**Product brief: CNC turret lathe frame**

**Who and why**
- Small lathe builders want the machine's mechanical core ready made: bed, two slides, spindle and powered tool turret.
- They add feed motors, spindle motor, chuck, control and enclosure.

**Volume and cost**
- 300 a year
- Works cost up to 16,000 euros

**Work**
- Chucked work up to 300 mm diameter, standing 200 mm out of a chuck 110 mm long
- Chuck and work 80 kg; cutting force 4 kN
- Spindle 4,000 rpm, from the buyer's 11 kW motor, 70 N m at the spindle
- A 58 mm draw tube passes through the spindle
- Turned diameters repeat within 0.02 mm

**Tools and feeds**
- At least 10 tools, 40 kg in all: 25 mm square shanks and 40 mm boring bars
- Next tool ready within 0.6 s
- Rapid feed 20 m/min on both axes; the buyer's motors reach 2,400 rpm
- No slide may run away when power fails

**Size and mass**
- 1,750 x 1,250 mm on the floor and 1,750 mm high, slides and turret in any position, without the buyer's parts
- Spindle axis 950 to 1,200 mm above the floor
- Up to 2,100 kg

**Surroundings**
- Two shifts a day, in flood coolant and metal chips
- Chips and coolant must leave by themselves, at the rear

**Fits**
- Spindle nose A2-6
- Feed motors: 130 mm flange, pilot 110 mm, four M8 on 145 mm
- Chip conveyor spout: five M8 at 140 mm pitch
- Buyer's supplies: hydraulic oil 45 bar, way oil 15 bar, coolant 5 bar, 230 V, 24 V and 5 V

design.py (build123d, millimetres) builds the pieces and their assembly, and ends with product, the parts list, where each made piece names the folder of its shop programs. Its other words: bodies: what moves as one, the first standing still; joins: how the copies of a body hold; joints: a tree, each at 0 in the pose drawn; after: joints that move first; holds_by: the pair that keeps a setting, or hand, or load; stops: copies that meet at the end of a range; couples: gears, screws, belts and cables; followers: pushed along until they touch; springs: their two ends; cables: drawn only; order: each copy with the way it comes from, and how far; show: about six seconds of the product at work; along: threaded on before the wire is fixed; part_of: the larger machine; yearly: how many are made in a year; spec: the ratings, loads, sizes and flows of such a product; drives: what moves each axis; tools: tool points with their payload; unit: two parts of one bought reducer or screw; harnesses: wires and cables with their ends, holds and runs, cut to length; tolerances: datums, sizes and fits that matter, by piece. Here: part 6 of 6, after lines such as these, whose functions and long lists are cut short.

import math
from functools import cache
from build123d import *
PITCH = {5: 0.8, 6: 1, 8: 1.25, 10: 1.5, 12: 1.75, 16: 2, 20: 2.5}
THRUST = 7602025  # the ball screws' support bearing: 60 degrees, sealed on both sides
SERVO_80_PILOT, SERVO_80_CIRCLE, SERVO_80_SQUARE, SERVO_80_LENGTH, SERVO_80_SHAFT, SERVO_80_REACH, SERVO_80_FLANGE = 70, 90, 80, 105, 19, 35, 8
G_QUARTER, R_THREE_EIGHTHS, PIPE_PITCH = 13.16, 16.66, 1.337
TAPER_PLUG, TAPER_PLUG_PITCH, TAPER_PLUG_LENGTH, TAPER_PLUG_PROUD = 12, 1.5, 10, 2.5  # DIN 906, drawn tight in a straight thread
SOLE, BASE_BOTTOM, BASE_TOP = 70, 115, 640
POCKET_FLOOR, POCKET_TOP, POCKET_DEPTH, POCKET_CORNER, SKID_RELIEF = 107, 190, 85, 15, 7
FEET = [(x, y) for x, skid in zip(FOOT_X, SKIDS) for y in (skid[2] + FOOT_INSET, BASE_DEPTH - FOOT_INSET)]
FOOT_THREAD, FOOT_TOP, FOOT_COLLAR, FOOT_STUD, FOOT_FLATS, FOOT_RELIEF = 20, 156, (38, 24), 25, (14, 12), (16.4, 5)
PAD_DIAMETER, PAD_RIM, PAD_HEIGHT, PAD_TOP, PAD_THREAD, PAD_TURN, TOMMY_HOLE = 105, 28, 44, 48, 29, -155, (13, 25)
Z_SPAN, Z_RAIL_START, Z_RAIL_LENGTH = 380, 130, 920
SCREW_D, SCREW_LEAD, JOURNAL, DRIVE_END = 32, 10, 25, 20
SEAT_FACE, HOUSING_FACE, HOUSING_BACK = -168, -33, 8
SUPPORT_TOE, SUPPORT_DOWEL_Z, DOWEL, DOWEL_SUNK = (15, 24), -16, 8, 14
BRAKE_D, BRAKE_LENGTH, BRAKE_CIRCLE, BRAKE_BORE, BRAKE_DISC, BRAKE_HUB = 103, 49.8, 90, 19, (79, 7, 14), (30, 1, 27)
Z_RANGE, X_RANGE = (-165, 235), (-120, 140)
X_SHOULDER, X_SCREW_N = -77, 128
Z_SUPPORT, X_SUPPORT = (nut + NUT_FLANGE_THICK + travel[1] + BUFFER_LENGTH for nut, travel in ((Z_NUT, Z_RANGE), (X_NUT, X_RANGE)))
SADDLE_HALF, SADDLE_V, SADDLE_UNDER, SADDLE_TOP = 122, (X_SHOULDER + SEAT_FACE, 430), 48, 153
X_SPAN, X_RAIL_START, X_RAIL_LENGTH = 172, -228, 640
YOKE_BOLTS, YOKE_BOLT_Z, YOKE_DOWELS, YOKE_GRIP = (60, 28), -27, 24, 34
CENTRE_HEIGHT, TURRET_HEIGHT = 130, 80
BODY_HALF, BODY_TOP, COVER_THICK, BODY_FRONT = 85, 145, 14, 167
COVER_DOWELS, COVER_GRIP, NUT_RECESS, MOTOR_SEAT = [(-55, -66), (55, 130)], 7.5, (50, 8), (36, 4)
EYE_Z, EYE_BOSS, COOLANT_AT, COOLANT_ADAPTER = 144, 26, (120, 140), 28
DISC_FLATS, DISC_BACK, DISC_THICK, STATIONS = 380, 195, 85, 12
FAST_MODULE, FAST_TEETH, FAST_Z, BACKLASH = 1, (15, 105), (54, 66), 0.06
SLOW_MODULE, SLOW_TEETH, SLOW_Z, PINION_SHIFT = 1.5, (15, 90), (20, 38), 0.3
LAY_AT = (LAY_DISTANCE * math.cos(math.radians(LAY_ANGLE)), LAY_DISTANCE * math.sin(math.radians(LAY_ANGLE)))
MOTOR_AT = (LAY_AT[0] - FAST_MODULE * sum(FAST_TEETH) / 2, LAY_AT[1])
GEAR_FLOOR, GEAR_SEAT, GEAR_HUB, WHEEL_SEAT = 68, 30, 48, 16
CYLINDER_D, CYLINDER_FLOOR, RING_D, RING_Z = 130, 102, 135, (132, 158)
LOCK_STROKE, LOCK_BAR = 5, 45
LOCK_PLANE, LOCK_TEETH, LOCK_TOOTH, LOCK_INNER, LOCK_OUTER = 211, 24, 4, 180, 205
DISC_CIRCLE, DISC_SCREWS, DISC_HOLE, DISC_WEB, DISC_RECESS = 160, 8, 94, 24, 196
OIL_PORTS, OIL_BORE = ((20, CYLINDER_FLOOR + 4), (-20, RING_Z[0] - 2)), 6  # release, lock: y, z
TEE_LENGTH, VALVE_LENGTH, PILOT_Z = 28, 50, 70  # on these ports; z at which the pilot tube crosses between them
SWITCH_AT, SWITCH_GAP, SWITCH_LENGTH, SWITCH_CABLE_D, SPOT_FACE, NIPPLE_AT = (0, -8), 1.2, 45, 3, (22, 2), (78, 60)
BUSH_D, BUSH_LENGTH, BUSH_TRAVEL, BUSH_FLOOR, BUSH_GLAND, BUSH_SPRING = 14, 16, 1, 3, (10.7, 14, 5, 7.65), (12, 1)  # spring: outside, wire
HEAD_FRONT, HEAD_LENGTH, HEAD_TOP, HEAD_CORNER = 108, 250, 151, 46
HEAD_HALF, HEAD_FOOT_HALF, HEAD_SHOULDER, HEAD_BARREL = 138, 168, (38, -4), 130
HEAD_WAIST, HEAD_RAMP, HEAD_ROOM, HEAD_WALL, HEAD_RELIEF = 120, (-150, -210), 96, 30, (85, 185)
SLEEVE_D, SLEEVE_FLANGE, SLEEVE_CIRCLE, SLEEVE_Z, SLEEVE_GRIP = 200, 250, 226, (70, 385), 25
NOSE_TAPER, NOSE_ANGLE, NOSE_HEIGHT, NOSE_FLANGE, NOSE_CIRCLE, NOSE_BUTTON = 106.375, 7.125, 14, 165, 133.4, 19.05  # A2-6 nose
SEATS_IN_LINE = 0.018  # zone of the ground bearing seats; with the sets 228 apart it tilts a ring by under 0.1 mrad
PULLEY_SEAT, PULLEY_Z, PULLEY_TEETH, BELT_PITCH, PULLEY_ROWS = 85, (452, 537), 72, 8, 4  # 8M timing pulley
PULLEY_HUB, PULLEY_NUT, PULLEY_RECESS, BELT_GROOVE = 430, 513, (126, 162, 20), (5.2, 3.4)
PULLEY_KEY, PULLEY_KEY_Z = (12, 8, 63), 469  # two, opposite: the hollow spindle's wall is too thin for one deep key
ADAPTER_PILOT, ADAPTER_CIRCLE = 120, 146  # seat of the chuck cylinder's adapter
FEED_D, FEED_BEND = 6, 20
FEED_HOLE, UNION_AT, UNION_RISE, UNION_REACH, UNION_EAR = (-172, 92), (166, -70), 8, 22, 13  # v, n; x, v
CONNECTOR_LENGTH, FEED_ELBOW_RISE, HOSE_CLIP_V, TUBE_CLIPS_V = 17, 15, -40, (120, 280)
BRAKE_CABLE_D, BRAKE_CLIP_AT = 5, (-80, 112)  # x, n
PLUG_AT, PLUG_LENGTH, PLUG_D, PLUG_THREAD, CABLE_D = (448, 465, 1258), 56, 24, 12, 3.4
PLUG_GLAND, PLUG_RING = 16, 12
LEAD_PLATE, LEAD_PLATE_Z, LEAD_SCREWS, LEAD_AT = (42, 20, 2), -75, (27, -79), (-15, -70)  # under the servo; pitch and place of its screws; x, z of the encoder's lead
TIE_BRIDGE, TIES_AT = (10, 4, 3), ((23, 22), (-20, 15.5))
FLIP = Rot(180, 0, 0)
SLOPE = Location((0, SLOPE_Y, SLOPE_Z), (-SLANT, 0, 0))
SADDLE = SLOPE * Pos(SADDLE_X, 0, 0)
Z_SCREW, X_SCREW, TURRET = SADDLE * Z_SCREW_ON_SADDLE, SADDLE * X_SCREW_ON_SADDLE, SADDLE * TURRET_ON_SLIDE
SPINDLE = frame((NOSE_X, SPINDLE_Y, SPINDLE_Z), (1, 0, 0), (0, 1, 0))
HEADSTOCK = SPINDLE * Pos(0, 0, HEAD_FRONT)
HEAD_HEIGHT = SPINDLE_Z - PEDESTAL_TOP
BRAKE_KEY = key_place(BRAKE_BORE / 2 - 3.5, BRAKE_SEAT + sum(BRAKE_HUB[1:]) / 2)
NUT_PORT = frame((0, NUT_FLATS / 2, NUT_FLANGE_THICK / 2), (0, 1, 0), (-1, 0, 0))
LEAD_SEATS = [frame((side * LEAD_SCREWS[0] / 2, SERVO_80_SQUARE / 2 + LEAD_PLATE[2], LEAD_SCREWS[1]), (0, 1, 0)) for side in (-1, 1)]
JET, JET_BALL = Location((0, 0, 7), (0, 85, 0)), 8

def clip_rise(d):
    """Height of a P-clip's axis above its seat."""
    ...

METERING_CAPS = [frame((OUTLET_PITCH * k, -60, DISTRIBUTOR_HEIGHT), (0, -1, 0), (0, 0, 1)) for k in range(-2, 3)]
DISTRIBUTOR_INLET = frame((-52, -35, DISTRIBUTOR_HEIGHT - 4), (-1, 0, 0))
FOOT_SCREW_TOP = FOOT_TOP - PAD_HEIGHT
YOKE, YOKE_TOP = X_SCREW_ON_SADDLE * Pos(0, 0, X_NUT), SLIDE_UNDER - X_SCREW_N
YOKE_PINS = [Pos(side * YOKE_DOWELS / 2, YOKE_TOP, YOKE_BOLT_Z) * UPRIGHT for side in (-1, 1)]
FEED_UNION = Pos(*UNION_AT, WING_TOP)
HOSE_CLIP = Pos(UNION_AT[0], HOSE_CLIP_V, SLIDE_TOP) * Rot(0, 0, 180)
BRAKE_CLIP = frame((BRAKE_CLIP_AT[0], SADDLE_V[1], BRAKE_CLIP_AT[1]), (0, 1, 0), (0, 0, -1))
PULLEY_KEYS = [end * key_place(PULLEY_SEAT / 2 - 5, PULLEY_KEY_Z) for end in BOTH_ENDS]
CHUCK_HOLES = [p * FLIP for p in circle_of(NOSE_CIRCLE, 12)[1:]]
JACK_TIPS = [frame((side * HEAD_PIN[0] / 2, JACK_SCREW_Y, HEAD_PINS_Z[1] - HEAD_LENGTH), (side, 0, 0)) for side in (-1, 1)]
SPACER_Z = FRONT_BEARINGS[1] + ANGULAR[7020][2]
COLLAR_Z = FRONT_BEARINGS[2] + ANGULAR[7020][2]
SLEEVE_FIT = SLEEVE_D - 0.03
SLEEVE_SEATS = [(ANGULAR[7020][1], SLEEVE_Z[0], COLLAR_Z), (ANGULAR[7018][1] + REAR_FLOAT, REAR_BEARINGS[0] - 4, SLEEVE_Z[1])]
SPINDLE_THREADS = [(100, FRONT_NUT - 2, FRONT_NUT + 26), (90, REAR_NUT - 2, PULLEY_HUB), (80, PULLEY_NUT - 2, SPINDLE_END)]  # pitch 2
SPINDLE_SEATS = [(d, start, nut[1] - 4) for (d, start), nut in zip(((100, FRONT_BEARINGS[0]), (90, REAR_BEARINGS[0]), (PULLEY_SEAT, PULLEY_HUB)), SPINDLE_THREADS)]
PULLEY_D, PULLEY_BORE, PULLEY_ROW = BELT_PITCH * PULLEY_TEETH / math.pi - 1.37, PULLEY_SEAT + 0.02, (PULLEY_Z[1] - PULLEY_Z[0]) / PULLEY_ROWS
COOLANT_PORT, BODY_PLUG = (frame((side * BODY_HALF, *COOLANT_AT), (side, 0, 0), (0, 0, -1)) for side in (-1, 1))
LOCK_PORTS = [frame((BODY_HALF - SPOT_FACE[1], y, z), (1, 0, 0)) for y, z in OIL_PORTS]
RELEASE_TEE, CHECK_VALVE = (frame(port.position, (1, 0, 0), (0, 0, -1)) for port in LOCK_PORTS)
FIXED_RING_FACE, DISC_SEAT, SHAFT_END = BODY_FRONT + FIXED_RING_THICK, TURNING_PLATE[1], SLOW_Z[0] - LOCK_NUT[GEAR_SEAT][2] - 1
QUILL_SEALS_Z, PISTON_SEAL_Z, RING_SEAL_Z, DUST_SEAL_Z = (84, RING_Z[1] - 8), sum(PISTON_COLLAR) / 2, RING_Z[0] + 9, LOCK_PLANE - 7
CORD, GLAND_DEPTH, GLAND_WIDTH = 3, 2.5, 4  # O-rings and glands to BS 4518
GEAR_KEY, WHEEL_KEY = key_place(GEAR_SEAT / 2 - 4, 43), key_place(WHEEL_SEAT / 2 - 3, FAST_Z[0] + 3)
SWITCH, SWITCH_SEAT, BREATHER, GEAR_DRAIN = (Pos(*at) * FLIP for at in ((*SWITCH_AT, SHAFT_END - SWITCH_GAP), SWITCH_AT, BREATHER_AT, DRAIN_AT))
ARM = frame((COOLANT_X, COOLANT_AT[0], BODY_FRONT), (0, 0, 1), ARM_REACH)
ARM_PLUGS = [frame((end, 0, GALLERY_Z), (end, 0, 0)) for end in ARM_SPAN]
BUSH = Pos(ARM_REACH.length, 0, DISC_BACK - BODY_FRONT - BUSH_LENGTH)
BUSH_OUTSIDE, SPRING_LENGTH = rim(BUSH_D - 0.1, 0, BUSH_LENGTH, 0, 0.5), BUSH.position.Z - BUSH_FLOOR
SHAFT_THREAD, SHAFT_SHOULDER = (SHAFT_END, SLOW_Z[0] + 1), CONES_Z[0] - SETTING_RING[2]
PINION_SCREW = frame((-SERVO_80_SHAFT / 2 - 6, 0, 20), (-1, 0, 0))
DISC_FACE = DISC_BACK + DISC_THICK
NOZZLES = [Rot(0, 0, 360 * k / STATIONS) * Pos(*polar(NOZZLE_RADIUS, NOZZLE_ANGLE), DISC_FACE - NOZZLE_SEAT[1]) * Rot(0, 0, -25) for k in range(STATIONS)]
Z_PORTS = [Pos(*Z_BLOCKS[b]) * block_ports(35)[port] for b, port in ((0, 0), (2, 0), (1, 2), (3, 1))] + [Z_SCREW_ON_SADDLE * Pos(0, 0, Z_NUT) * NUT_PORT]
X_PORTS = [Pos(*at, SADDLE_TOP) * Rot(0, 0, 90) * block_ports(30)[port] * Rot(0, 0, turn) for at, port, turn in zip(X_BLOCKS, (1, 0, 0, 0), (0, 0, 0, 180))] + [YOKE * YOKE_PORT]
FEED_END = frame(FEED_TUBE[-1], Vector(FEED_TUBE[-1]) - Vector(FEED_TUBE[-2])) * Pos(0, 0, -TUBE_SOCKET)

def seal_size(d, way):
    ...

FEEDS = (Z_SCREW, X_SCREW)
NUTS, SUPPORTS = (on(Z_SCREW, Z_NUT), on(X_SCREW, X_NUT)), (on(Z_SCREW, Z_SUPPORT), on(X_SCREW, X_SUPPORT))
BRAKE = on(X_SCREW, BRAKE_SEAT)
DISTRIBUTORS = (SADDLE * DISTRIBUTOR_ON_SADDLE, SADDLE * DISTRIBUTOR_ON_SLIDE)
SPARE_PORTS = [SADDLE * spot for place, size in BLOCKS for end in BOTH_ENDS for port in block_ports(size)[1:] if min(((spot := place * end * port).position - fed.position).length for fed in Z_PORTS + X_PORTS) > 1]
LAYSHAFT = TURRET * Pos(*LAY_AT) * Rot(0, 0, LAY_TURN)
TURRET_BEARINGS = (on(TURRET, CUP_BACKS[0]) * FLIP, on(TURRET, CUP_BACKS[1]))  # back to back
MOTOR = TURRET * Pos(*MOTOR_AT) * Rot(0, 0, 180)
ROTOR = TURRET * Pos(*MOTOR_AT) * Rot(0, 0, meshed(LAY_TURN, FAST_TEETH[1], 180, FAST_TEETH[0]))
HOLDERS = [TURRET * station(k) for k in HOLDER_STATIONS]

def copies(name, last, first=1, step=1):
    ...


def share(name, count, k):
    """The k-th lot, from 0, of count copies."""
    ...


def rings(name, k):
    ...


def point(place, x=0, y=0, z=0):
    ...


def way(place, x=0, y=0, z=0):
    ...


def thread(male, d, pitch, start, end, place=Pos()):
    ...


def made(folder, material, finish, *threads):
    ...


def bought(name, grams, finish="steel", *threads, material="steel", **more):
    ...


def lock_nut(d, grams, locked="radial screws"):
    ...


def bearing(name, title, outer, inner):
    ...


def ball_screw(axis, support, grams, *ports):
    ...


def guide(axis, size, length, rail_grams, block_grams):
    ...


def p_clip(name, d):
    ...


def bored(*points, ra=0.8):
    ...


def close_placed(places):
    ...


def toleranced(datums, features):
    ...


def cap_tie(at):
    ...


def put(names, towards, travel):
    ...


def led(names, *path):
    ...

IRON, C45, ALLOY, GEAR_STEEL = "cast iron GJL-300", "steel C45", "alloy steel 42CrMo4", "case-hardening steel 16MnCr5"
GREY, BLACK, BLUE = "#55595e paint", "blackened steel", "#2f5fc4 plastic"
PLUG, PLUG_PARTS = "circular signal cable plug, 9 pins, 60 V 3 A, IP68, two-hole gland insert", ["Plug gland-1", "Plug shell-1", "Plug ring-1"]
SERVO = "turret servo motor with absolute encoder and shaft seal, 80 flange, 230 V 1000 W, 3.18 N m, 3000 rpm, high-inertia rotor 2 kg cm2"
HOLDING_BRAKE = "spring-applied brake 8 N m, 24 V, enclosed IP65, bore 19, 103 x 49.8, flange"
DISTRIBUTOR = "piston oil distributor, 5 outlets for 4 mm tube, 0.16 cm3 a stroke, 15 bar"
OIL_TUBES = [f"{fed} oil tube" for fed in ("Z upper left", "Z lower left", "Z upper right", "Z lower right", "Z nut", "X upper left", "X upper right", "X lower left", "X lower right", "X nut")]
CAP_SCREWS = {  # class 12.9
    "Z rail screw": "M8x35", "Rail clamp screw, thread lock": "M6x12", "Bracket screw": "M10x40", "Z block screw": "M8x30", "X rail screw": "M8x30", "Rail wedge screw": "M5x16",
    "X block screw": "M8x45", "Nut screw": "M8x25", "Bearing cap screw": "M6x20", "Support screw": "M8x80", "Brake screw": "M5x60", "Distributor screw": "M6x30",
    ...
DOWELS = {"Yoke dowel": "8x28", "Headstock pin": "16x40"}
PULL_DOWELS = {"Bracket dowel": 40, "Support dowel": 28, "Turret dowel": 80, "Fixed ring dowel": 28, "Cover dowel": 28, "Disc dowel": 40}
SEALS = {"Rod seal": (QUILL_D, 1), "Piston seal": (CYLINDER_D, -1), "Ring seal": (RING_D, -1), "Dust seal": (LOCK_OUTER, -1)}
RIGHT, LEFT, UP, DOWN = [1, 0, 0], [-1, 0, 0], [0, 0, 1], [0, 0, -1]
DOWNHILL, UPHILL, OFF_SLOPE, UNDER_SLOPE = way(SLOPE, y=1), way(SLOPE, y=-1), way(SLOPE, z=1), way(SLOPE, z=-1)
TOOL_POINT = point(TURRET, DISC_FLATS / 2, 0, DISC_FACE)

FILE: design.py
def thrust_end(k):
    """What stands still round feed screw k (0: Z, 1: X)."""
    return [*share("Thrust bearing outer", 2, k), f"Bearing cap-{k + 1}", *share("Bearing cap screw", 4, k), *share("Buffer", 2, k), f"Tail support-{k + 1}", *share("Support screw", 2, k), *share("Support dowel", 2, k), f"Tail bearing outer-{k + 1}", f"Bore circlip-{k + 1}"]


def feed_rotor(k):
    return [f"{'ZX'[k]} ball screw-1", *share("Thrust bearing inner", 2, k), *[f"{name}-{k + 1}" for name in ("Screw spacer", "Screw lock nut", "Tail bearing inner", "Circlip")]]


def feed_steps(k):
    """Screw and nut enter from the tail end; the thrust bearings follow through the motor's seat."""
    tail, motor, n = way(FEEDS[k], z=1), way(FEEDS[k], z=-1), k + 1
    return [
        led([f"{'ZX'[k]} ball screw-1", f"{'ZX'[k]} ball nut-1"], way(FEEDS[k], z=520), way(SLOPE, z=300)),
        put(rings("Thrust bearing", 2 * n - 1), motor, 200),
        put(rings("Thrust bearing", 2 * n), motor, 200),
        put(f"Bearing cap-{n}", motor, 200),
        put(share("Bearing cap screw", 4, k), motor, 200),
        put(f"Screw spacer-{n}", motor, 200),
        put(f"Screw lock nut-{n}", motor, 200),
        put(share("Nut screw", 6, k), tail, 450),
        {"group": f"tail support {n}", "steps": [{"put": [f"Tail support-{n}"]}, put(f"Buffer-{2 * n}", motor, 30)]},
        put(f"@tail support {n}", tail, 200),
        put(rings("Tail bearing", n), tail, 200),
        put([f"Circlip-{n}", f"Bore circlip-{n}"], tail, 200),
        put(share("Support screw", 2, k), OFF_SLOPE, 120),
        put(share("Support dowel", 2, k), OFF_SLOPE, 120),
    ]


def block_steps(axis, towards, blocks, travel):
    """Each block has its spare ports plugged, and is run onto its rail."""
    steps = []
    for k in blocks:
        first = 3 * (k - 1 + 4 * "ZX".index(axis))
        plugs = [put(f"Port plug-{n + 1}", way(SPARE_PORTS[n], z=1), 15) for n in range(first, first + 3)]
        steps += [{"group": f"{axis} block {k}", "steps": [{"put": [f"{axis} block-{k}", *share(f"{axis} block end", 2, k - 1)]}, *plugs]}, put(f"@{axis} block {k}", towards, travel)]
    return steps


BED_STEPS = [
    {"put": ["Bed-1"]},
    put(copies("Levelling screw", 8), DOWN, 100),
    put(copies("Foot pad", 8), DOWN, 30),
    *[led(copies(name, 8, first, 2), (0, 0, 52), (0, out, 0)) for name in ("Foot washer", "Foot nut") for first, out in ((1, -220), (2, 220))],
    put(copies("Z rail", 2), OFF_SLOPE, 60),
    *[put(share(name, 20, k), side, 30) for name in ("Rail clamp", "Rail clamp screw, thread lock") for k, side in enumerate((UPHILL, DOWNHILL))],
    put(copies("Z rail screw", 40), OFF_SLOPE, 60),
    put(copies("Rail cap", 40), OFF_SLOPE, 20),
    *block_steps("Z", LEFT, (2, 4, 1, 3), 700),
    put("Motor bracket-1", OFF_SLOPE, 120),
    put(copies("Bracket screw", 4), OFF_SLOPE, 80),
    put("Buffer-1", RIGHT, 700),
    put("Saddle-1", OFF_SLOPE, 150),
    put(copies("Z block screw", 16), OFF_SLOPE, 130),
    *feed_steps(0),
    put(copies("Bracket dowel", 2), OFF_SLOPE, 80),
]
SADDLE_STEPS = [
    put(copies("X rail", 2), OFF_SLOPE, 60),
    put(copies("Rail wedge", 4), OFF_SLOPE, 60),
    put(copies("Rail wedge screw", 8), OFF_SLOPE, 60),
    put(copies("X rail screw", 32), OFF_SLOPE, 60),
    put(copies("Rail cap", 72, 41), OFF_SLOPE, 20),
    *block_steps("X", DOWNHILL, (1, 2, 3, 4), 560),
    put("Buffer-3", DOWNHILL, 520),
    put("Oil elbow-6", DOWNHILL, 20),
    put(copies("Oil elbow", 9, 7), UPHILL, 20),
    *[led(f"X {fed} oil tube-1", (out, 0, 0), way(SLOPE, z=100)) for fed, out in (("upper left", 10), ("lower left", 10), ("lower right", -10), ("upper right", 10))],
    {"group": "cross slide", "steps": [
        {"put": ["Cross slide-1"]},
        *[put(names, UNDER_SLOPE, 60) for names in (copies("Yoke dowel", 2), "Nut yoke-1")],
        *[put(names, OFF_SLOPE, 80) for names in (copies("Yoke screw", 4), "Upstand-1", copies("Upstand screw", 2))],
        {"group": "nut line", "steps": [{"put": ["Oil elbow-10"]}, put("X nut oil tube-1", OFF_SLOPE, 20)]},
        put("@nut line", UPHILL, 200),
    ]},
    put("@cross slide", OFF_SLOPE, 150),
    put(copies("Push screw, thread lock", 2), LEFT, 40),
    put(copies("X block screw", 16), OFF_SLOPE, 70),
    *feed_steps(1),
    put("Brake key-1", way(X_SCREW * BRAKE_KEY, z=1), 20),
    put(["Brake-1", "Brake rotor-1"], DOWNHILL, 120),
    put(copies("Brake screw", 3), DOWNHILL, 120),
    put(["Cable clip band-1", "Cable clip liner-1"], DOWNHILL, 30),
    put("Clip screw, thread lock-5", DOWNHILL, 30),
]
OIL_STEPS = [
    *[put(f"Oil elbow-{k + 1}", way(SADDLE * port, z=1), 20) for k, port in enumerate(Z_PORTS[:4])],
    led("Oil elbow-5", way(SLOPE, z=8), (180, 0, 0), way(SLOPE, z=250)),
    led("Z lower left oil tube-1", way(SLOPE, y=-10), (-400, 0, 0)),
    put("Z upper left oil tube-1", UPHILL, 300),
    led("Z upper right oil tube-1", (-9, 0, 0), way(SLOPE, y=-300)),
    led("Z lower right oil tube-1", way(SLOPE, y=-10), (300, 0, 0)),
    led("Z nut oil tube-1", way(SLOPE, y=-10), (180, 0, 0), way(SLOPE, z=250)),
    *[put([f"Oil distributor-{k + 1}", *share("Metering cap", 5, k)], side, 150) for k, side in enumerate((UPHILL, OFF_SLOPE))],
    put(copies("Distributor screw", 2), UNDER_SLOPE, 40),
    put(copies("Distributor screw", 4, 3), UPHILL, 40),
    *[put(share(name, 2, k), side, 30) for k, side in enumerate((LEFT, RIGHT)) for name in ("Tube clip", "Clip screw, thread lock")],
    {"put": ["Feed tube-1"], "in_place": "threaded"},
    put("Feed union-1", DOWNHILL, 20),
    put("Union screw-1", OFF_SLOPE, 40),
    put("Feed tube nut-1", way(SADDLE * FEED_END, z=1), 20),
    put("Feed elbow-1", RIGHT, 30),
    {"put": ["Link tube-1"], "in_place": "threaded"},
    put("Hose connector-1", RIGHT, 30),
    put(["Hose clip band-1", "Hose clip liner-1"], OFF_SLOPE, 30),
    put("Clip screw, thread lock-6", OFF_SLOPE, 30),
]
HEADSTOCK_STEPS = [
    *[put(names, UP, 40) for names in ("Earth washer-1", "Earth screw-1", copies("Headstock pin", 2))],
    put("Headstock-1", UP, 300),
    put("Jack block-1", UP, 60),
    put(copies("Jack block screw", 2), RIGHT, 60),
    *[put(f"Jack screw-{k + 1}", way(HEADSTOCK * tip, z=1), 50) for k, tip in enumerate(JACK_TIPS)],
    *[led(share("Headstock screw", 4, k), (0, 0, 62), (0, out, 0)) for k, out in enumerate((-80, 80))],
    {"group": "spindle cartridge", "steps": [
        {"put": ["Spindle-1"]},
        put("Drive button-1", LEFT, 30),
        put("Button screw, thread lock-1", LEFT, 40),
        *[put(names, RIGHT, 520) for names in ("Front cap-1", rings("Front bearing", 1), rings("Front bearing", 2), "Inner spacer-1", "Outer spacer-1", rings("Front bearing", 3), "Nut collar-1", "Front lock nut-1", "Spindle sleeve-1")],
        put(copies("Front cap screw", 8), LEFT, 120),
        *[put(names, RIGHT, 240) for names in (rings("Rear bearing", 1), rings("Rear bearing", 2), "Labyrinth ring-1", "Rear cap-1", copies("Rear cap screw", 6), "Rear lock nut-1")],
    ]},
    put("@spindle cartridge", LEFT, 450),
    put(copies("Sleeve screw", 8), LEFT, 150),
    *[put(f"Pulley key-{k + 1}", way(SPINDLE * place, z=1), 30) for k, place in enumerate(PULLEY_KEYS)],
    put("Pulley-1", RIGHT, 130),
    put("Pulley lock nut-1", RIGHT, 40),
]
TURRET_STEPS = [
    {"group": "piston", "steps": [{"put": ["Lock piston-1"]}, put("Piston seal-1", LEFT, 60), put(rings("Turret bearing", 2), RIGHT, 30)]},
    {"group": "cylinder ring", "steps": [{"put": ["Cylinder ring-1"]}, put(["Rod seal-2", "Ring seal-1"], LEFT, 30)]},
    {"group": "fixed ring", "steps": [{"put": ["Fixed ring-1"]}, put("Dust seal-1", RIGHT, 30), put("Ring drain screw, thread lock-1", DOWN, 20)]},
    {"group": "turret shaft", "steps": [{"put": ["Turret shaft-1"]}, put("Turning ring-1", LEFT, 250), put(copies("Shaft screw", 6), RIGHT, 40)]},
    {"group": "layshaft", "steps": [
        {"put": ["Layshaft-1"]},
        put("Wheel key-1", way(LAYSHAFT * WHEEL_KEY, z=1), 20),
        put("Lay wheel-1", RIGHT, 40),
        put(rings("Lay bearing", 1), RIGHT, 20),
    ]},
    {"group": "turret motor", "steps": [
        {"put": ["Turret motor-1", "Turret motor shaft-1", "Encoder cap-1", *copies("Lead plate screw", 2)]},
        put("Motor pinion-1", RIGHT, 40),
        put("Pinion set screw, thread lock-1", way(ROTOR * PINION_SCREW, z=1), 30),
    ]},
    {"group": "turret", "steps": [
        {"put": ["Turret body-1"]},
        put("Eye bolt-1", OFF_SLOPE, 40),
        *[put(names, RIGHT, 120) for names in ("Rod seal-1", "Guide pin-1", "@piston", "@cylinder ring", "@fixed ring", copies("Fixed ring screw", 4), copies("Fixed ring dowel", 2))],
        put("@turret shaft", RIGHT, 230),
        *[put(names, LEFT, 100) for names in (rings("Turret bearing", 1), "Setting ring-1")],
        led("Gear key-1", way(TURRET * GEAR_KEY, z=10), (-100, 0, 0)),
        *[put(names, LEFT, 100) for names in (rings("Pinion bearing", 1), "@layshaft", "Main gear-1", "Gear lock nut-1", rings("Lay bearing", 2), "Wave washer-1", "Gear cover-1", copies("Cover screw", 6), copies("Cover dowel", 2), "@turret motor")],
        put(copies("Motor screw, thread lock", 4), LEFT, 130),
        *[put(name, LEFT, 50) for name in ("Earth washer-2", "Earth screw-2", "Breather-1", "Drain plug-1", "Lock switch-1", "Switch nut-1")],
        put("Gallery plug-1", DOWNHILL, 20),
        put("Coolant adapter-1", UPHILL, 30),
        put("Coolant elbow-1", UPHILL, 30),
    ]},
    put("Riser-1", OFF_SLOPE, 100),
    put("@turret", OFF_SLOPE, 200),
    *[put(names, OFF_SLOPE, 110) for names in (copies("Turret screw", 6), copies("Turret dowel", 2))],
    put("Grease nipple-1", DOWNHILL, 50),
    *[put(name, DOWNHILL, 50) for name in ("Check valve-1", "Release tee-1")],
    led("Pilot tube-1", (-10, 0, 0), way(SLOPE, y=80)),
    {"group": "coolant bush", "steps": [{"put": ["Coolant bush-1"]}, put("Bush seal-1", LEFT, 20)]},
    {"group": "coolant arm", "steps": [
        {"put": ["Coolant arm-1"]},
        *[put(f"Gallery plug-{k + 2}", way(TURRET * ARM * end, z=1), 20) for k, end in enumerate(ARM_PLUGS)],
        put("Arm seal-1", LEFT, 20),
        *[put(names, RIGHT, 30) for names in ("Bush spring-1", "@coolant bush")],
    ]},
    *[put(names, RIGHT, 50) for names in ("@coolant arm", copies("Arm screw", 2))],
    {"group": "tool disc", "steps": [
        {"put": ["Tool disc-1"]},
        *[put(names, way(place, x=1), 50) for k, place in enumerate(HOLDERS) for names in (f"Holder key-{k + 1}", f"Boring holder-{k + 1}", share("Holder screw", 4, k), share("Bar set screw", 2, k))],
    ]},
    put("@tool disc", RIGHT, 70),
    *[put(names, RIGHT, 120) for names in (copies("Disc screw", DISC_SCREWS), copies("Disc dowel", 2))],
    *[put(names, RIGHT, 50) for names in (copies("Tool packer", STATIONS), "Turning tool-1", copies("Tool wedge", STATIONS), copies("Tool wedge screw", 2 * STATIONS), copies("Coolant nozzle", STATIONS))],
    put(PLUG_PARTS, LEFT, 100),
    put("Hood-1", OFF_SLOPE, 220),
    put(copies("Hood screw, thread lock", 2), OFF_SLOPE, 20),
    put(copies("Hood screw, thread lock", 4, 3), DOWNHILL, 20),
]

product = {
    "name": "Slant-bed CNC turret lathe frame",
    "yearly": 300,
    "part_of": "CNC lathe",
    "pieces": {
        "Bed": made("bed", IRON, GREY, *[thread(False, FOOT_THREAD, PITCH[FOOT_THREAD], POCKET_FLOOR, SOLE + SKID_RELIEF, Pos(*at)) for at in FEET]),
        "Foot pad": made("foot_pad", C45, BLACK, thread(False, FOOT_THREAD, PITCH[FOOT_THREAD], PAD_HEIGHT, PAD_HEIGHT - PAD_THREAD)),
        "Levelling screw": made("foot_screw", C45, BLACK, *[thread(True, FOOT_THREAD, PITCH[FOOT_THREAD], *ends) for ends in ((-FOOT_STUD, -FOOT_RELIEF[1]), (FOOT_SCREW_TOP, FOOT_COLLAR[1] + FOOT_RELIEF[1]))]),
        "Foot washer": {"bought": "ISO7089 M20", "finish": BLACK},
        "Foot nut": {"bought": "ISO4032 M20", "finish": BLACK},
        **{name: {"bought": f"ISO4762 {size}", "finish": BLACK} for name, size in CAP_SCREWS.items()},
        **guide("Z", 35, Z_RAIL_LENGTH, 5610, 1450),
        **guide("X", 30, X_RAIL_LENGTH, 2820, 780),
        "Port plug": {"bought": "ISO4026 M6x6", "finish": BLACK},
        "Rail cap": bought("cap for the M8 counterbores of a guide, 14.2 x 3.5", 0.4, "black plastic", material="acetal (POM)"),
        **{name: {"bought": f"ISO2338 {size}"} for name, size in DOWELS.items()},
        **{name: bought(f"hardened dowel pin with M5 extraction thread, ISO 8735 {DOWEL} m6 x {length}", round(0.39 * length - 1.5)) for name, length in PULL_DOWELS.items()},
        "Rail clamp": made("rail_clamp", C45, "steel"),
        "Rail wedge": made("rail_wedge", C45, "steel"),
        "Motor bracket": made("motor_bracket", IRON, GREY),
        "Saddle": {**made("saddle", IRON, "steel"), "inside": GREY},
        "Cross slide": made("cross_slide", IRON, "steel"),
        "Nut yoke": made("nut_yoke", IRON, "steel"),
        "Upstand": made("upstand", C45, BLACK),
        "Push screw, thread lock": {"bought": "ISO4026 M6x16"},
        **ball_screw("Z", Z_SUPPORT, 3500, thread(False, 6, 1, 0, -7, NUT_PORT)),
        **ball_screw("X", X_SUPPORT, 2750),
        **bearing("Thrust bearing", f"ball screw support bearing {THRUST}-2RS, angular contact 60 deg, 25 x 52 x 15, sealed and greased for life", 75, 75),
        "Bearing cap": made("bearing_cap", C45, "steel"),
        "Screw spacer": made("screw_spacer", C45, "steel"),
        "Screw lock nut": lock_nut(JOURNAL, 57),
        "Buffer": made("buffer", "rubber NBR", "black rubber"),
        "Tail support": made("tail_support", IRON, GREY),
        **bearing("Tail bearing", "deep groove ball bearing 6205-2RS, 25 x 52 x 15, sealed and greased for life", 83, 45),
        "Circlip": bought("shaft circlip DIN 471 25 x 1.2, groove 23.9 x 1.3", 2, BLACK, material="spring steel", flexible=True),
        "Bore circlip": bought("bore circlip DIN 472 52 x 2, groove 55 x 2.15", 9, BLACK, material="spring steel", flexible=True),
        "Brake": bought(HOLDING_BRAKE, 1787, "zinc steel"),
        "Brake rotor": bought(HOLDING_BRAKE, 144),
        "Brake key": bought("parallel key DIN6885 A 6 x 6 x 20, steel C45", 5),
        "Oil distributor": bought(DISTRIBUTOR, 330, "zinc", thread(False, 10, 1, 0, -8, DISTRIBUTOR_INLET), *[thread(False, 8, 1, 0, -7, cap) for cap in METERING_CAPS], material="zinc"),
        "Metering cap": bought(DISTRIBUTOR, 12, "brass", thread(True, 8, 1, 0, -6), material="brass C360"),
        "Oil elbow": bought("swivel compression elbow M6 for 4 mm tube, nickel-plated brass", 14, "chrome", thread(True, 6, 1, 0, -6), material="brass C360"),
        **{name: made(name.lower().replace(" ", "_"), "copper", "copper") for name in OIL_TUBES},
        "Tube clip": bought("single-ear pipe clip for 4 mm tube, zinc-plated steel, M5", 1.3, "zinc steel"),
        "Feed union": bought("three-way oil junction with compression nuts for 6 mm tube, brass", 130, "brass", material="brass C360"),
        "Hose connector": bought("straight compression connector M10 x 1 for 6 mm tube, nickel-plated brass", 16, "chrome", thread(True, 10, 1, 0, -7), material="brass C360"),
        **p_clip("Hose clip", FEED_D),
        **p_clip("Cable clip", BRAKE_CABLE_D),
        "Feed tube": bought("nylon oil tube 6 x 4, 25 bar", 3, "#d8bf98 plastic", material="PA12", flexible=True),
        "Feed tube nut": bought("compression nut and olive for 6 mm tube, nickel-plated brass", 5, "chrome", material="brass C360"),
        "Feed elbow": bought("swivel compression elbow M10 x 1 for 6 mm tube, nickel-plated brass", 28, "chrome", thread(True, 10, 1, 0, -6), material="brass C360"),
        "Link tube": bought("nylon oil tube 6 x 4, 25 bar", 2.3, "#d8bf98 plastic", material="PA12", flexible=True),
        "Headstock": made("headstock", IRON, GREY),
        "Jack block": made("jack_block", C45, BLACK),
        "Jack screw": {"bought": "ISO4026 M10x30", "finish": BLACK},
        "Spindle sleeve": made("spindle_sleeve", C45, "steel"),
        "Spindle": made("spindle", ALLOY, "steel", *[thread(True, d, 2, end, start) for d, start, end in SPINDLE_THREADS], *[thread(False, 12, PITCH[12], 0, -22, hole) for hole in CHUCK_HOLES]),
        "Drive button": made("drive_button", C45, "steel"),
        "Front cap": made("front_cap", C45, "steel"),
        "Rear cap": made("rear_cap", C45, BLACK),
        **bearing("Front bearing", "angular contact bearing 7020, 100 x 150 x 24, 15 deg, P4", 585, 715),
        **bearing("Rear bearing", "angular contact bearing 7018, 90 x 140 x 24, 15 deg, P4", 518, 632),
        "Inner spacer": made("inner_spacer", C45, "steel"),
        "Outer spacer": made("outer_spacer", C45, "steel"),
        "Nut collar": made("nut_collar", C45, "steel"),
        "Labyrinth ring": made("labyrinth_ring", C45, "steel"),
        "Front lock nut": lock_nut(100, 880),
        "Rear lock nut": lock_nut(90, 731),
        "Pulley lock nut": lock_nut(80, 650, "axial screws and face holes"),
        "Pulley key": bought("parallel key DIN6885 A 12 x 8 x 63, steel C45", 45),
        "Pulley": made("pulley", C45, BLACK),
        "Riser": made("riser", IRON, "steel"),
        "Turret body": made("turret_body", IRON, "#d5d7d4 paint", *[thread(False, G_QUARTER, PIPE_PITCH, 0, -12, port) for port in LOCK_PORTS]),
        "Eye bolt": bought("eye bolt DIN580 M16, 700 kg, steel C15E, zinc-plated", 273, "zinc steel", thread(True, 16, 2, 0, -27)),
        "Coolant adapter": bought("hexagon extension R3/8, 28 long, brass", 95, "brass", thread(True, R_THREE_EIGHTHS, PIPE_PITCH, 0, -11.5),
                                  thread(False, R_THREE_EIGHTHS, PIPE_PITCH, COOLANT_ADAPTER, COOLANT_ADAPTER - 14), material="brass CW617N"),
        "Coolant elbow": bought("elbow hose barb fitting R3/8, hose 13 mm, brass", 63, "brass", thread(True, R_THREE_EIGHTHS, PIPE_PITCH, 0, -11.5), material="brass CW617N"),
        "Coolant arm": made("coolant_arm", C45, BLACK),
        "Check valve": bought("pilot-operated check valve G1/4, screw-in, leak-free seat, pilot ratio 3 : 1, 30 l/min, pilot connection for 4 mm tube, steel", 145, "zinc steel",
                              thread(True, G_QUARTER, PIPE_PITCH, 0, -11), thread(False, G_QUARTER, PIPE_PITCH, VALVE_LENGTH, VALVE_LENGTH - 12)),
        "Release tee": bought("screw-in tee G1/4 with compression branch for 4 mm tube, steel", 81, "zinc steel",
                              thread(True, G_QUARTER, PIPE_PITCH, 0, -11), thread(False, G_QUARTER, PIPE_PITCH, TEE_LENGTH, TEE_LENGTH - 12)),
        "Pilot tube": bought("steel hydraulic tube 4 x 0.75, zinc-plated, bent to shape", 6.7, "zinc steel"),
        "Coolant bush": made("coolant_bush", "acetal (POM)", "white plastic"),
        "Bush spring": made("bush_spring", "stainless steel 304", "steel"),
        "Arm seal": {"bought": "ORING 9x2", "material": "rubber FKM"},
        "Bush seal": {"bought": "ORING 10.5x2", "material": "rubber FKM"},
        **{name: bought("taper screw plug DIN906 M12x1.5, steel, hexagon socket 6", 6.5, BLACK, {**thread(True, TAPER_PLUG, TAPER_PLUG_PITCH, 0, -TAPER_PLUG_LENGTH), "taper": "1:16"}) for name in ("Gallery plug", "Drain plug")},
        "Coolant nozzle": bought("flush ball jet coolant nozzle M8, 3.2 mm jet, brass", 7, "brass", thread(True, 8, PITCH[8], 0, -7), material="brass C360"),
        "Grease nipple": bought("grease nipple M6, DIN 71412 A, straight", 3.1, "zinc steel", thread(True, 6, 1, 0, -5.5)),
        "Lock switch": bought("inductive sensor M8 x 45, flush, 1.5 mm, PNP 24 V, with lead", 14, "chrome", thread(True, 8, 1, 0, SWITCH_LENGTH - 8), material="brass C360"),
        "Switch nut": {"bought": "ISO4035 M8x1"},
        "Breather": bought("breather plug M10 x 1 with sintered filter, brass", 9, "brass", thread(True, 10, 1, 0, -7), material="brass C360"),
        "Ring drain screw, thread lock": {"bought": "ISO4026 M6x10"},
        "Guide pin": {"bought": "ISO2338 10x30"},
        "Lock piston": made("lock_piston", ALLOY, "steel"),
        "Cylinder ring": made("cylinder_ring", IRON, "steel"),
        "Fixed ring": made("fixed_ring", GEAR_STEEL, "steel"),
        "Turning ring": made("turning_ring", GEAR_STEEL, "steel"),
        **{name: {"bought": f"ORING {seal_size(*gland)}x{CORD}", "material": "rubber NBR"} for name, gland in SEALS.items()},
        "Turret shaft": made("turret_shaft", ALLOY, "steel", thread(True, GEAR_SEAT, 1.5, *SHAFT_THREAD)),
        "Setting ring": made("setting_ring", C45, "steel"),
        **bearing("Turret bearing", "taper roller bearing 32007 X, 35 x 62 x 18", 78, 146),
        "Gear key": bought("parallel key DIN6885 A 8 x 7 x 32, steel C45", 13),
        "Main gear": made("main_gear", GEAR_STEEL, "steel"),
        "Gear lock nut": lock_nut(GEAR_SEAT, 78),
        "Layshaft": made("layshaft", GEAR_STEEL, "steel"),
        "Wheel key": bought("parallel key DIN6885 A 5 x 5 x 16, steel C45", 3),
        "Lay wheel": made("lay_wheel", GEAR_STEEL, "steel"),
        "Lay bearing outer": {"bought": "BEARING 6001"},
        "Lay bearing inner": {"bought": "BEARING 6001"},
        "Wave washer": bought("wave spring washer for bearing 6001, 27.6 x 23 x 0.3, 40 N", 0.4, material="spring steel", flexible=True),
        "Pinion bearing outer": {"bought": "BEARING 608"},
        "Pinion bearing inner": {"bought": "BEARING 608"},
        "Gear cover": made("gear_cover", C45, BLACK),
        "Turret motor": bought(SERVO, 2250, "black paint", *[thread(False, 4, 0.7, 0, -8, seat) for seat in LEAD_SEATS], material="aluminium A380"),
        "Lead plate screw": bought(SERVO, 2, "brass", thread(True, 4, 0.7, 0, -7), material="brass C360"),
        "Encoder cap": bought(SERVO, 10, "#f0c814 plastic", material="ABS"),
        "Turret motor shaft": bought(SERVO, 300),
        "Motor pinion": made("motor_pinion", GEAR_STEEL, "steel"),
        "Pinion set screw, thread lock": {"bought": "ISO4026 M5x6"},
        "Plug gland": bought(PLUG, 3, BLUE, thread(False, PLUG_THREAD, 1, -PLUG_GLAND, -4), material="PA6"),
        "Plug shell": bought(PLUG, 12, "black plastic", thread(True, PLUG_THREAD, 1, -PLUG_GLAND, -6), thread(True, PLUG_THREAD, 1, PLUG_RING - PLUG_LENGTH, 2 - PLUG_LENGTH), material="PA6"),
        "Plug ring": bought(PLUG, 3, BLUE, thread(False, PLUG_THREAD, 1, PLUG_RING - PLUG_LENGTH, 5 - PLUG_LENGTH), material="PA6"),
        "Hood": made("hood", "steel DC01", "#2c3544 paint"),
        "Tool disc": made("tool_disc", ALLOY, "steel"),
        "Tool packer": made("tool_packer", ALLOY, BLACK),
        "Tool wedge": made("tool_wedge", ALLOY, BLACK),
        "Turning tool": bought("turning tool PCLNR 2525 with insert CNMG 12", 500, BLACK, prop=True),
        "Boring holder": made("boring_holder", ALLOY, "steel"),
        "Holder key": bought("parallel key DIN6885 A 12 x 8 x 50, steel C45", 36),
        "Bar set screw": {"bought": "ISO4026 M10x10"},
        "Earth washer": bought("serrated lock washer DIN6798 A 6.4, 11 x 0.7, zinc-plated", 0.4, "zinc steel", material="spring steel"),
        "Earth screw": {"bought": "ISO4762 M6x12", "finish": "zinc steel"},
    },
    "bodies": {
        "frame": ["Bed-1"],
        "z screw": feed_rotor(0),
        "saddle": ["Saddle-1", *copies("Z block", 4), *copies("Z block end", 8), *copies("Z block screw", 16), "Z ball nut-1", *share("Nut screw", 6, 0),
                   *copies("X rail", 2), *copies("X rail screw", 32), *copies("Rail wedge", 4), *copies("Rail wedge screw", 8), *thrust_end(1), "Brake-1", *copies("Brake screw", 3),
                   "Oil distributor-1", *share("Metering cap", 5, 0), *share("Distributor screw", 2, 0), *copies("Oil elbow", 5), *[f"{name}-1" for name in OIL_TUBES[:5]],
                   "Feed union-1", "Union screw-1", "Feed tube-1", "Feed tube nut-1", "Feed elbow-1", "Link tube-1", *copies("Port plug", 12), *copies("Rail cap", 72, 41),
                   *copies("Tube clip", 4), *copies("Clip screw, thread lock", 5), "Cable clip band-1", "Cable clip liner-1"],
        "x screw": [*feed_rotor(1), "Brake rotor-1", "Brake key-1"],
        "cross slide": ["Cross slide-1", *copies("X block", 4), *copies("X block end", 8), *copies("X block screw", 16), *copies("Push screw, thread lock", 2), "X ball nut-1", *share("Nut screw", 6, 1),
                        "Oil distributor-2", *share("Metering cap", 5, 1), *share("Distributor screw", 2, 1), *share("Oil elbow", 5, 1), *[f"{name}-1" for name in OIL_TUBES[5:]],
                        "Nut yoke-1", *copies("Yoke screw", 4), *copies("Yoke dowel", 2), "Upstand-1", *copies("Upstand screw", 2),
                        *copies("Port plug", 24, 13), "Hose connector-1", "Hose clip band-1", "Hose clip liner-1", "Clip screw, thread lock-6",
                        "Riser-1", "Turret body-1", *copies("Turret screw", 6), "Eye bolt-1", "Coolant adapter-1", "Coolant elbow-1", "Check valve-1", "Release tee-1", "Pilot tube-1", "Guide pin-1", "Cylinder ring-1", "Fixed ring-1", *copies("Fixed ring screw", 4),
                        *copies("Rod seal", 2), "Ring seal-1", "Dust seal-1", "Ring drain screw, thread lock-1", *copies("Lay bearing outer", 2), "Wave washer-1", "Pinion bearing outer-1", "Gear cover-1", *copies("Cover screw", 6),
                        "Turret motor-1", "Encoder cap-1", *copies("Motor screw, thread lock", 4), *PLUG_PARTS, "Hood-1", *copies("Hood screw, thread lock", 4), "Earth washer-2", "Earth screw-2",
                        "Coolant arm-1", "Arm seal-1", *copies("Gallery plug", 3), "Bush spring-1", "Grease nipple-1", "Lock switch-1", "Switch nut-1", "Breather-1", "Drain plug-1",
                        *[copy for name in ("Turret dowel", "Fixed ring dowel", "Cover dowel", "Arm screw", "Lead plate screw") for copy in copies(name, 2)]],
        "piston": ["Lock piston-1", "Piston seal-1", *copies("Turret bearing outer", 2)],
        "bush": ["Coolant bush-1", "Bush seal-1"],
        "disc": ["Tool disc-1", *copies("Disc screw", DISC_SCREWS), "Turret shaft-1", *copies("Shaft screw", 6), "Turning ring-1", "Setting ring-1", *copies("Turret bearing inner", 2), "Gear key-1", "Main gear-1", "Gear lock nut-1",
                 *copies("Tool packer", STATIONS), *copies("Tool wedge", STATIONS), *copies("Tool wedge screw", 2 * STATIONS), "Turning tool-1",
                 *copies("Boring holder", 2), *copies("Holder key", 2), *copies("Holder screw", 8), *copies("Bar set screw", 4), *copies("Disc dowel", 2), *copies("Coolant nozzle", STATIONS)],
        "layshaft": ["Layshaft-1", "Wheel key-1", "Lay wheel-1", *copies("Lay bearing inner", 2)],
        "rotor": ["Turret motor shaft-1", "Motor pinion-1", "Pinion set screw, thread lock-1", "Pinion bearing inner-1"],
        "spindle": ["Spindle-1", "Drive button-1", "Button screw, thread lock-1", *copies("Front bearing inner", 3), *copies("Rear bearing inner", 2), "Inner spacer-1", "Nut collar-1", "Front lock nut-1",
                    "Labyrinth ring-1", "Rear lock nut-1", *copies("Pulley key", 2), "Pulley-1", "Pulley lock nut-1"],
    },
    "joins": [
        *[[f"Buffer-{k + 1}", seat, "press"] for k, seat in enumerate(("Motor bracket-1", "Tail support-1", "Saddle-1", "Tail support-2"))],
        *[[f"Rail cap-{k + 1}", rail, "press"] for k, rail in enumerate(20 * ["Z rail-1"] + 20 * ["Z rail-2"] + 16 * ["X rail-1"] + 16 * ["X rail-2"])],
        *[[pin, "Bed-1", "press"] for name in ("Bracket dowel", "Support dowel", "Headstock pin") for pin in copies(name, 2)],
        *[[pin, "Saddle-1", "press"] for pin in share("Support dowel", 2, 1)],
        *[[pin, "Cross slide-1", "press"] for name in ("Yoke dowel", "Turret dowel") for pin in copies(name, 2)],
        *[[pin, "Turret body-1", "press"] for name in ("Fixed ring dowel", "Cover dowel") for pin in copies(name, 2)],
        *[[pin, "Turning ring-1", "press"] for pin in copies("Disc dowel", 2)],
        ["Guide pin-1", "Turret body-1", "press"],
        ["Lay wheel-1", "Layshaft-1", "press"],
        # the fittings' nuts close olives on the tubes, and can be undone
        *[[f"{name}-1", end, "crimp"] for k, name in enumerate(OIL_TUBES) for end in (f"Oil distributor-{k // 5 + 1}", f"Oil elbow-{k + 1}")],
        ["Feed tube-1", "Feed union-1", "crimp"],
        ["Feed tube nut-1", "Feed tube-1", "crimp"],
        *[["Link tube-1", end, "crimp"] for end in ("Feed union-1", "Feed elbow-1")],
        *[["Pilot tube-1", end, "crimp"] for end in ("Check valve-1", "Release tee-1")],
    ],
    "joints": [
        # with Z and X both near their inner ends the disc meets the spindle, so the buyer's controller fences that corner off
        {"name": "z axis", "type": "slide", "on": "frame", "moves": "saddle", "at": point(NUTS[0]), "axis": RIGHT, "range": list(Z_RANGE)},
        {"name": "z screw", "type": "hinge", "on": "frame", "moves": "z screw", "at": point(Z_SCREW), "axis": RIGHT},
        {"name": "x axis", "type": "slide", "on": "saddle", "moves": "cross slide", "at": point(NUTS[1]), "axis": DOWNHILL, "range": list(X_RANGE), "holds_by": ["Brake-1", "Brake rotor-1"]},
        {"name": "x screw", "type": "hinge", "on": "saddle", "moves": "x screw", "at": point(X_SCREW), "axis": DOWNHILL},
        {"name": "spindle", "type": "hinge", "on": "frame", "moves": "spindle", "at": point(SPINDLE), "axis": RIGHT},
        {"name": "lock", "type": "slide", "on": "cross slide", "moves": "piston", "at": point(TURRET, z=PISTON_SEAL_Z), "axis": RIGHT, "range": [0, LOCK_STROKE]},
        {"name": "index", "type": "hinge", "on": "piston", "moves": "disc", "at": point(TURRET_BEARINGS[1]), "axis": RIGHT, "after": {"lock": LOCK_STROKE}},
        {"name": "layshaft", "type": "hinge", "on": "cross slide", "moves": "layshaft", "at": point(LAYSHAFT, z=FAST_Z[0]), "axis": RIGHT},
        {"name": "rotor", "type": "hinge", "on": "cross slide", "moves": "rotor", "at": point(ROTOR), "axis": RIGHT},
        {"name": "coolant bush", "type": "slide", "on": "cross slide", "moves": "bush", "at": point(TURRET * ARM * BUSH), "axis": RIGHT, "range": [-BUSH_TRAVEL, LOCK_STROKE]},
    ],
    "stops": [{"joint": f"{axis.lower()} axis", "at": travel[end], "between": [f"{axis} ball nut-1", f"Buffer-{2 * k + end + 1}"]} for k, (axis, travel) in enumerate((("Z", Z_RANGE), ("X", X_RANGE))) for end in range(2)]
    + [{"joint": "lock", "at": 0, "between": ["Turning ring-1", "Fixed ring-1"]}, {"joint": "lock", "at": LOCK_STROKE, "between": ["Lock piston-1", "Cylinder ring-1"]}],
    "followers": [{"joint": "coolant bush", "between": ["Coolant bush-1", "Tool disc-1"], "toward": 1}],
    "springs": [{"copy": "Bush spring-1", "from": ["cross slide", point(TURRET * ARM * BUSH, z=-SPRING_LENGTH)], "to": ["bush", point(TURRET * ARM * BUSH)]}],

    "couples": [
        {"follows": "z screw", "drive": "z axis", "ratio": -360 / SCREW_LEAD, "between": ["Z ball screw-1", "Z ball nut-1"], "unit": True},
        {"follows": "x screw", "drive": "x axis", "ratio": -360 / SCREW_LEAD, "between": ["X ball screw-1", "X ball nut-1"], "unit": True},
        {"follows": "layshaft", "drive": "index", "ratio": -SLOW_TEETH[1] / SLOW_TEETH[0], "between": ["Layshaft-1", "Main gear-1"]},
        {"follows": "rotor", "drive": "layshaft", "ratio": -FAST_TEETH[1] / FAST_TEETH[0], "between": ["Motor pinion-1", "Lay wheel-1"]},
    ],
    # The motors of X, Z and the spindle are the buyer's, so only the turret is driven
    "drives": [
        # 42 : 1. At the servo the disc has 4 times the rotor's inertia, and 8 times with 40 kg of tools; the drive limits the peak for the gears
        {"joint": "index", "by": ["Turret motor-1", "Turret motor shaft-1"], "rated": 100, "peak": 160, "speed": 425, "brake": False},
        {"joint": "lock", "by": ["Turret body-1", "Lock piston-1"], "rated": 39000, "peak": 39000, "speed": 50, "brake": False},  # both ways, at 45 bar
    ],
    "tools": [{"on": "Spindle-1", "at": point(SPINDLE, z=-100), "payload_kg": 80}, {"on": "Tool disc-1", "at": point(TURRET, z=DISC_FACE), "payload_kg": 40}],
    # Supplies, all from the buyer's cabinet. By the drive's screened cable, to the servo's own socket: 3 x 230 V, 5.7 A.
    # Through the hanging plug: encoder 5 V, 0.15 A, with its screen; lock switch 24 V DC, 0.02 A, to the input that stops spindle and feeds.
    # By its own lead: X brake 24 V DC, 1.04 A, from the X drive's brake output.
    # The cabinet holds the fuses, the overload guard and the no-volt release; its protective conductors go to the earth screws of bed and turret
    "harnesses": [{
        "name": "Turret signals",
        "after": "Plug gland-1",
        "ends": {"encoder": {"on": "Turret motor-1", "by": "lead", "at": point(MOTOR, LEAD_AT[0], SERVO_80_SQUARE / 2 + LEAD_PLATE[2], LEAD_AT[1]), "out": UNDER_SLOPE},
                 "switch": {"on": "Lock switch-1", "by": "lead", "at": point(TURRET * SWITCH, z=SWITCH_LENGTH), "out": LEFT},
                 "plug": {"drawn": "Plug gland-1", "body": "cross slide", "by": "open", "at": list(PLUG_AT), "out": UP}},
        "holds": {"rise": cap_tie(TIES_AT[0]), "fall": cap_tie(TIES_AT[1])},
        "runs": [["encoder", 148, point(MOTOR, -18, 66, -76), point(MOTOR, -14, 74, -98), point(MOTOR, 2, 52, -112), "rise"],
                 ["switch", 148, point(TURRET, *SWITCH_AT, -80), point(MOTOR, -5, 60, -112), "rise"],
                 ["rise", 95, point(MOTOR, 16, -10, -113), "fall", 34, "plug"]],
        "cables": [{"kind": "4x0.14 screened grey cable", "d": CABLE_D, "from": "encoder", "to": "plug",
                    "cores": [["+5V", "1", "1", "red", 0.15], ["GND", "2", "2", "black", 0.15], ["D+", "3", "3", "green", 0.01], ["D-", "4", "4", "yellow", 0.01], ["SCREEN", "5", "5", "screen", 0]]},
                   {"kind": "3x0.14 grey cable", "d": SWITCH_CABLE_D, "from": "switch", "to": "plug", "cores": [["+24V", "1", "6", "brown", 0.02], ["0V", "3", "7", "blue", 0.02], ["LOCKED", "4", "8", "black", 0.01]]}],
    }, {
        "name": "X brake",
        "after": "Clip screw, thread lock-5",
        "ends": {"coil": {"on": "Brake-1", "by": "lead", "at": point(BRAKE, 18, BRAKE_CLIP_AT[1] - X_SCREW_N, BRAKE_LENGTH), "out": DOWNHILL},
                 "cabinet": {"body": "saddle", "by": "open", "at": point(SADDLE, -SADDLE_HALF, SADDLE_V[1] + clip_rise(BRAKE_CABLE_D), BRAKE_CLIP_AT[1]), "out": RIGHT}},
        "holds": {"clip": {"by": "Cable clip liner-1", "at": point(SADDLE * BRAKE_CLIP, z=clip_rise(BRAKE_CABLE_D)), "along": LEFT}},
        "runs": [["coil", 102, point(SADDLE, -30, SADDLE_V[1] + 8, BRAKE_CLIP_AT[1]), "clip", 42, "cabinet"]],
        "cables": [{"kind": "2x0.5 cable", "d": BRAKE_CABLE_D, "from": "coil", "to": "cabinet", "cores": [["+24V", "1", "1", "brown", 1.04], ["0V", "2", "2", "blue", 1.04]]}],
    }, {
        "name": "X way oil hose",
        "after": "Clip screw, thread lock-6",
        "ends": {"union": {"on": "Feed union-1", "by": "fitting", "at": point(SADDLE * FEED_UNION, 0, UNION_REACH, UNION_RISE), "out": DOWNHILL},
                 "inlet": {"on": "Hose connector-1", "by": "fitting", "at": point(DISTRIBUTORS[1] * DISTRIBUTOR_INLET, z=CONNECTOR_LENGTH), "out": RIGHT}},
        "holds": {"clip": {"by": "Hose clip liner-1", "at": point(SADDLE * HOSE_CLIP, z=clip_rise(FEED_D)), "along": UPHILL}},
        "runs": [["union", 400, *[point(SADDLE, UNION_AT[0], v, n) for v, n in ((45, 110), (115, 180), (45, 250))], "clip", 110, "inlet"]],
        "cables": [{"kind": "black braided lubrication hose DN3, 100 bar, with swaged standpipes", "d": FEED_D, "from": "union", "to": "inlet"}],
    }],
    "order": BED_STEPS + SADDLE_STEPS + OIL_STEPS + HEADSTOCK_STEPS + TURRET_STEPS,
    "tolerances": {
        "Turret body": toleranced([(0, -TURRET_HEIGHT, CYLINDER_FLOOR), (0, 0, CYLINDER_FLOOR - 8)], bored((*MOTOR_AT, GEAR_FLOOR + 4), (*LAY_AT, GEAR_FLOOR + 4), (0, 0, CYLINDER_FLOOR - 8)) + bored((0, 0, PISTON_SEAL_Z), (0, 0, RING_SEAL_Z), ra=0.4)),
        "Gear cover": toleranced([(0, -NUT_RECESS[0], COVER_THICK), (*LAY_AT, COVER_THICK - 4)], bored((*LAY_AT, COVER_THICK - 4), (*MOTOR_AT, 2))),
        "Headstock": toleranced([(HEAD_HALF, -HEAD_HEIGHT, HEAD_LENGTH / 2), (0, 0, HEAD_WALL)], bored((0, 0, HEAD_WALL), (0, 0, HEAD_LENGTH - HEAD_WALL))),
        "Spindle": toleranced([(NOSE_FLANGE / 2 - 4, 0, 0), (0, SPINDLE_SEATS[0][0] / 2, SPACER_Z)], [{"at": [0, d / 2, start + 20], "size": "js5", "ra": 0.4, **held} for (d, start, _), held in zip(SPINDLE_SEATS, ({}, {"position": SEATS_IN_LINE}))]),
        "Spindle sleeve": toleranced([(SLEEVE_CIRCLE / 2, 0, HEAD_FRONT), (SLEEVE_FIT / 2, 0, COLLAR_Z)], [{"at": [0, d / 2, start + 20], "size": "H5", "position": SEATS_IN_LINE, "ra": 0.4} for d, start, _ in SLEEVE_SEATS]),
        "Pulley": toleranced([(0, PULLEY_SEAT / 2 + 5, PULLEY_HUB), (0, PULLEY_BORE / 2, PULLEY_KEY_Z)], [{"at": [0, ADAPTER_PILOT / 2, PULLEY_Z[1] - 5], "size": "H7", "position": 0.02}]),
        "Tool disc": toleranced([(0, LOCK_OUTER / 2 - 6, DISC_SEAT), (0, LOCK_OUTER / 2, DISC_SEAT - 10)], bored((0, LOCK_OUTER / 2, DISC_SEAT - 10), ra=1.6)),
        "Nut yoke": toleranced([(0, YOKE_TOP, YOKE_BOLT_Z), point(YOKE_PINS[0], z=-4)], close_placed(YOKE_PINS)),
        "Cross slide": toleranced([point(YOKE, 0, YOKE_TOP, YOKE_BOLT_Z), point(YOKE * YOKE_PINS[0], z=4)], close_placed([YOKE * pin * FLIP for pin in YOKE_PINS])),
        # these are aligned on their screws, then reamed through both pieces and dowelled; each piece's route has that reaming as its own
        "together": [["Bed", "Motor bracket"], ["Bed", "Tail support"], ["Saddle", "Tail support"], ["Turret body", "Gear cover"], ["Turret body", "Fixed ring"],
                     ["Turret body", "Riser"], ["Riser", "Cross slide"], ["Turret body", "Cross slide"], ["Tool disc", "Turning ring"]],
    },
    "show": [
        {"move": {"z axis": -140, "x axis": -100}, "seconds": 0.8},
        {"move": {"lock": LOCK_STROKE}, "seconds": 0.2},
        {"move": {"index": -390}, "seconds": 1.2},
        {"move": {"lock": 0}, "seconds": 0.2},
        {"move": {"z axis": -40, "x axis": 10, "spindle": 360}, "seconds": 0.8},
        {"move": {"z axis": 140, "spindle": 1440}, "seconds": 1.8, "steady": True},
        {"move": {"x axis": 55, "spindle": 1980}, "seconds": 0.9, "steady": True},
        {"move": {"z axis": 0, "x axis": 0, "spindle": 2160}, "seconds": 0.7},
    ],
    "spec": {
        "grams": 1650000,
        "size": [1585, 1125, 1430],
        "volts": 230,  # of the turret servo
        "watts": 1000,
        "mates": [
            ["Spindle-1", "A2-6 nose", point(SPINDLE), LEFT],
            ["Motor bracket-1", "servo 130 input", point(Z_SCREW, z=SEAT_FACE), LEFT],
            ["Saddle-1", "servo 130 input", point(X_SCREW, z=SEAT_FACE), UPHILL],
            ["Gear cover-1", "servo 80 input", point(MOTOR), LEFT],
            ["Saddle-1", "nut housing 32", point(NUTS[0]), RIGHT],
            ["Nut yoke-1", "nut housing 32", point(NUTS[1]), DOWNHILL],
            ["Turret body-1", "G1/4"],
        ],
        "work": [{"drive": "lock", "by": "fluid", "out": "lock", "travel": LOCK_STROKE, "newtons": 35000, "rated": 39000}],
        "flows": [{"of": "oil", "bar": LOCK_BAR, "in": point(TURRET * fitting, z=length - 2), "out": point(TURRET, CYLINDER_D / 2 - 3, 0, z), "bore": 3}
                  for fitting, length, (_, z) in zip((RELEASE_TEE, CHECK_VALVE), (TEE_LENGTH, VALVE_LENGTH), OIL_PORTS)]
        + [{"of": "oil", "bar": 15, "in": inlet, "out": point(SADDLE * port, z=-9), "bore": 1.5}
           for inlet, ports in ((point(SADDLE * FEED_END, z=10), Z_PORTS), (point(DISTRIBUTORS[1] * DISTRIBUTOR_INLET, z=-10), X_PORTS)) for port in ports[3:]]
        + [{"of": "coolant", "bar": 5, "in": point(TURRET * COOLANT_PORT, 27, 0, COOLANT_ADAPTER + 11), "out": point(TURRET * NOZZLES[0] * JET, z=JET_BALL / 2 - 1), "bore": 3}],
        "loads": [
            {"on": "Tool disc-1", "newtons": 4000, "way": UNDER_SLOPE, "at": TOOL_POINT},
            {"on": "Spindle-1", "newtons": 4000, "way": OFF_SLOPE, "at": point(SPINDLE)},
            {"in": "Turret body-1", "bar": LOCK_BAR},
        ],
    },
}
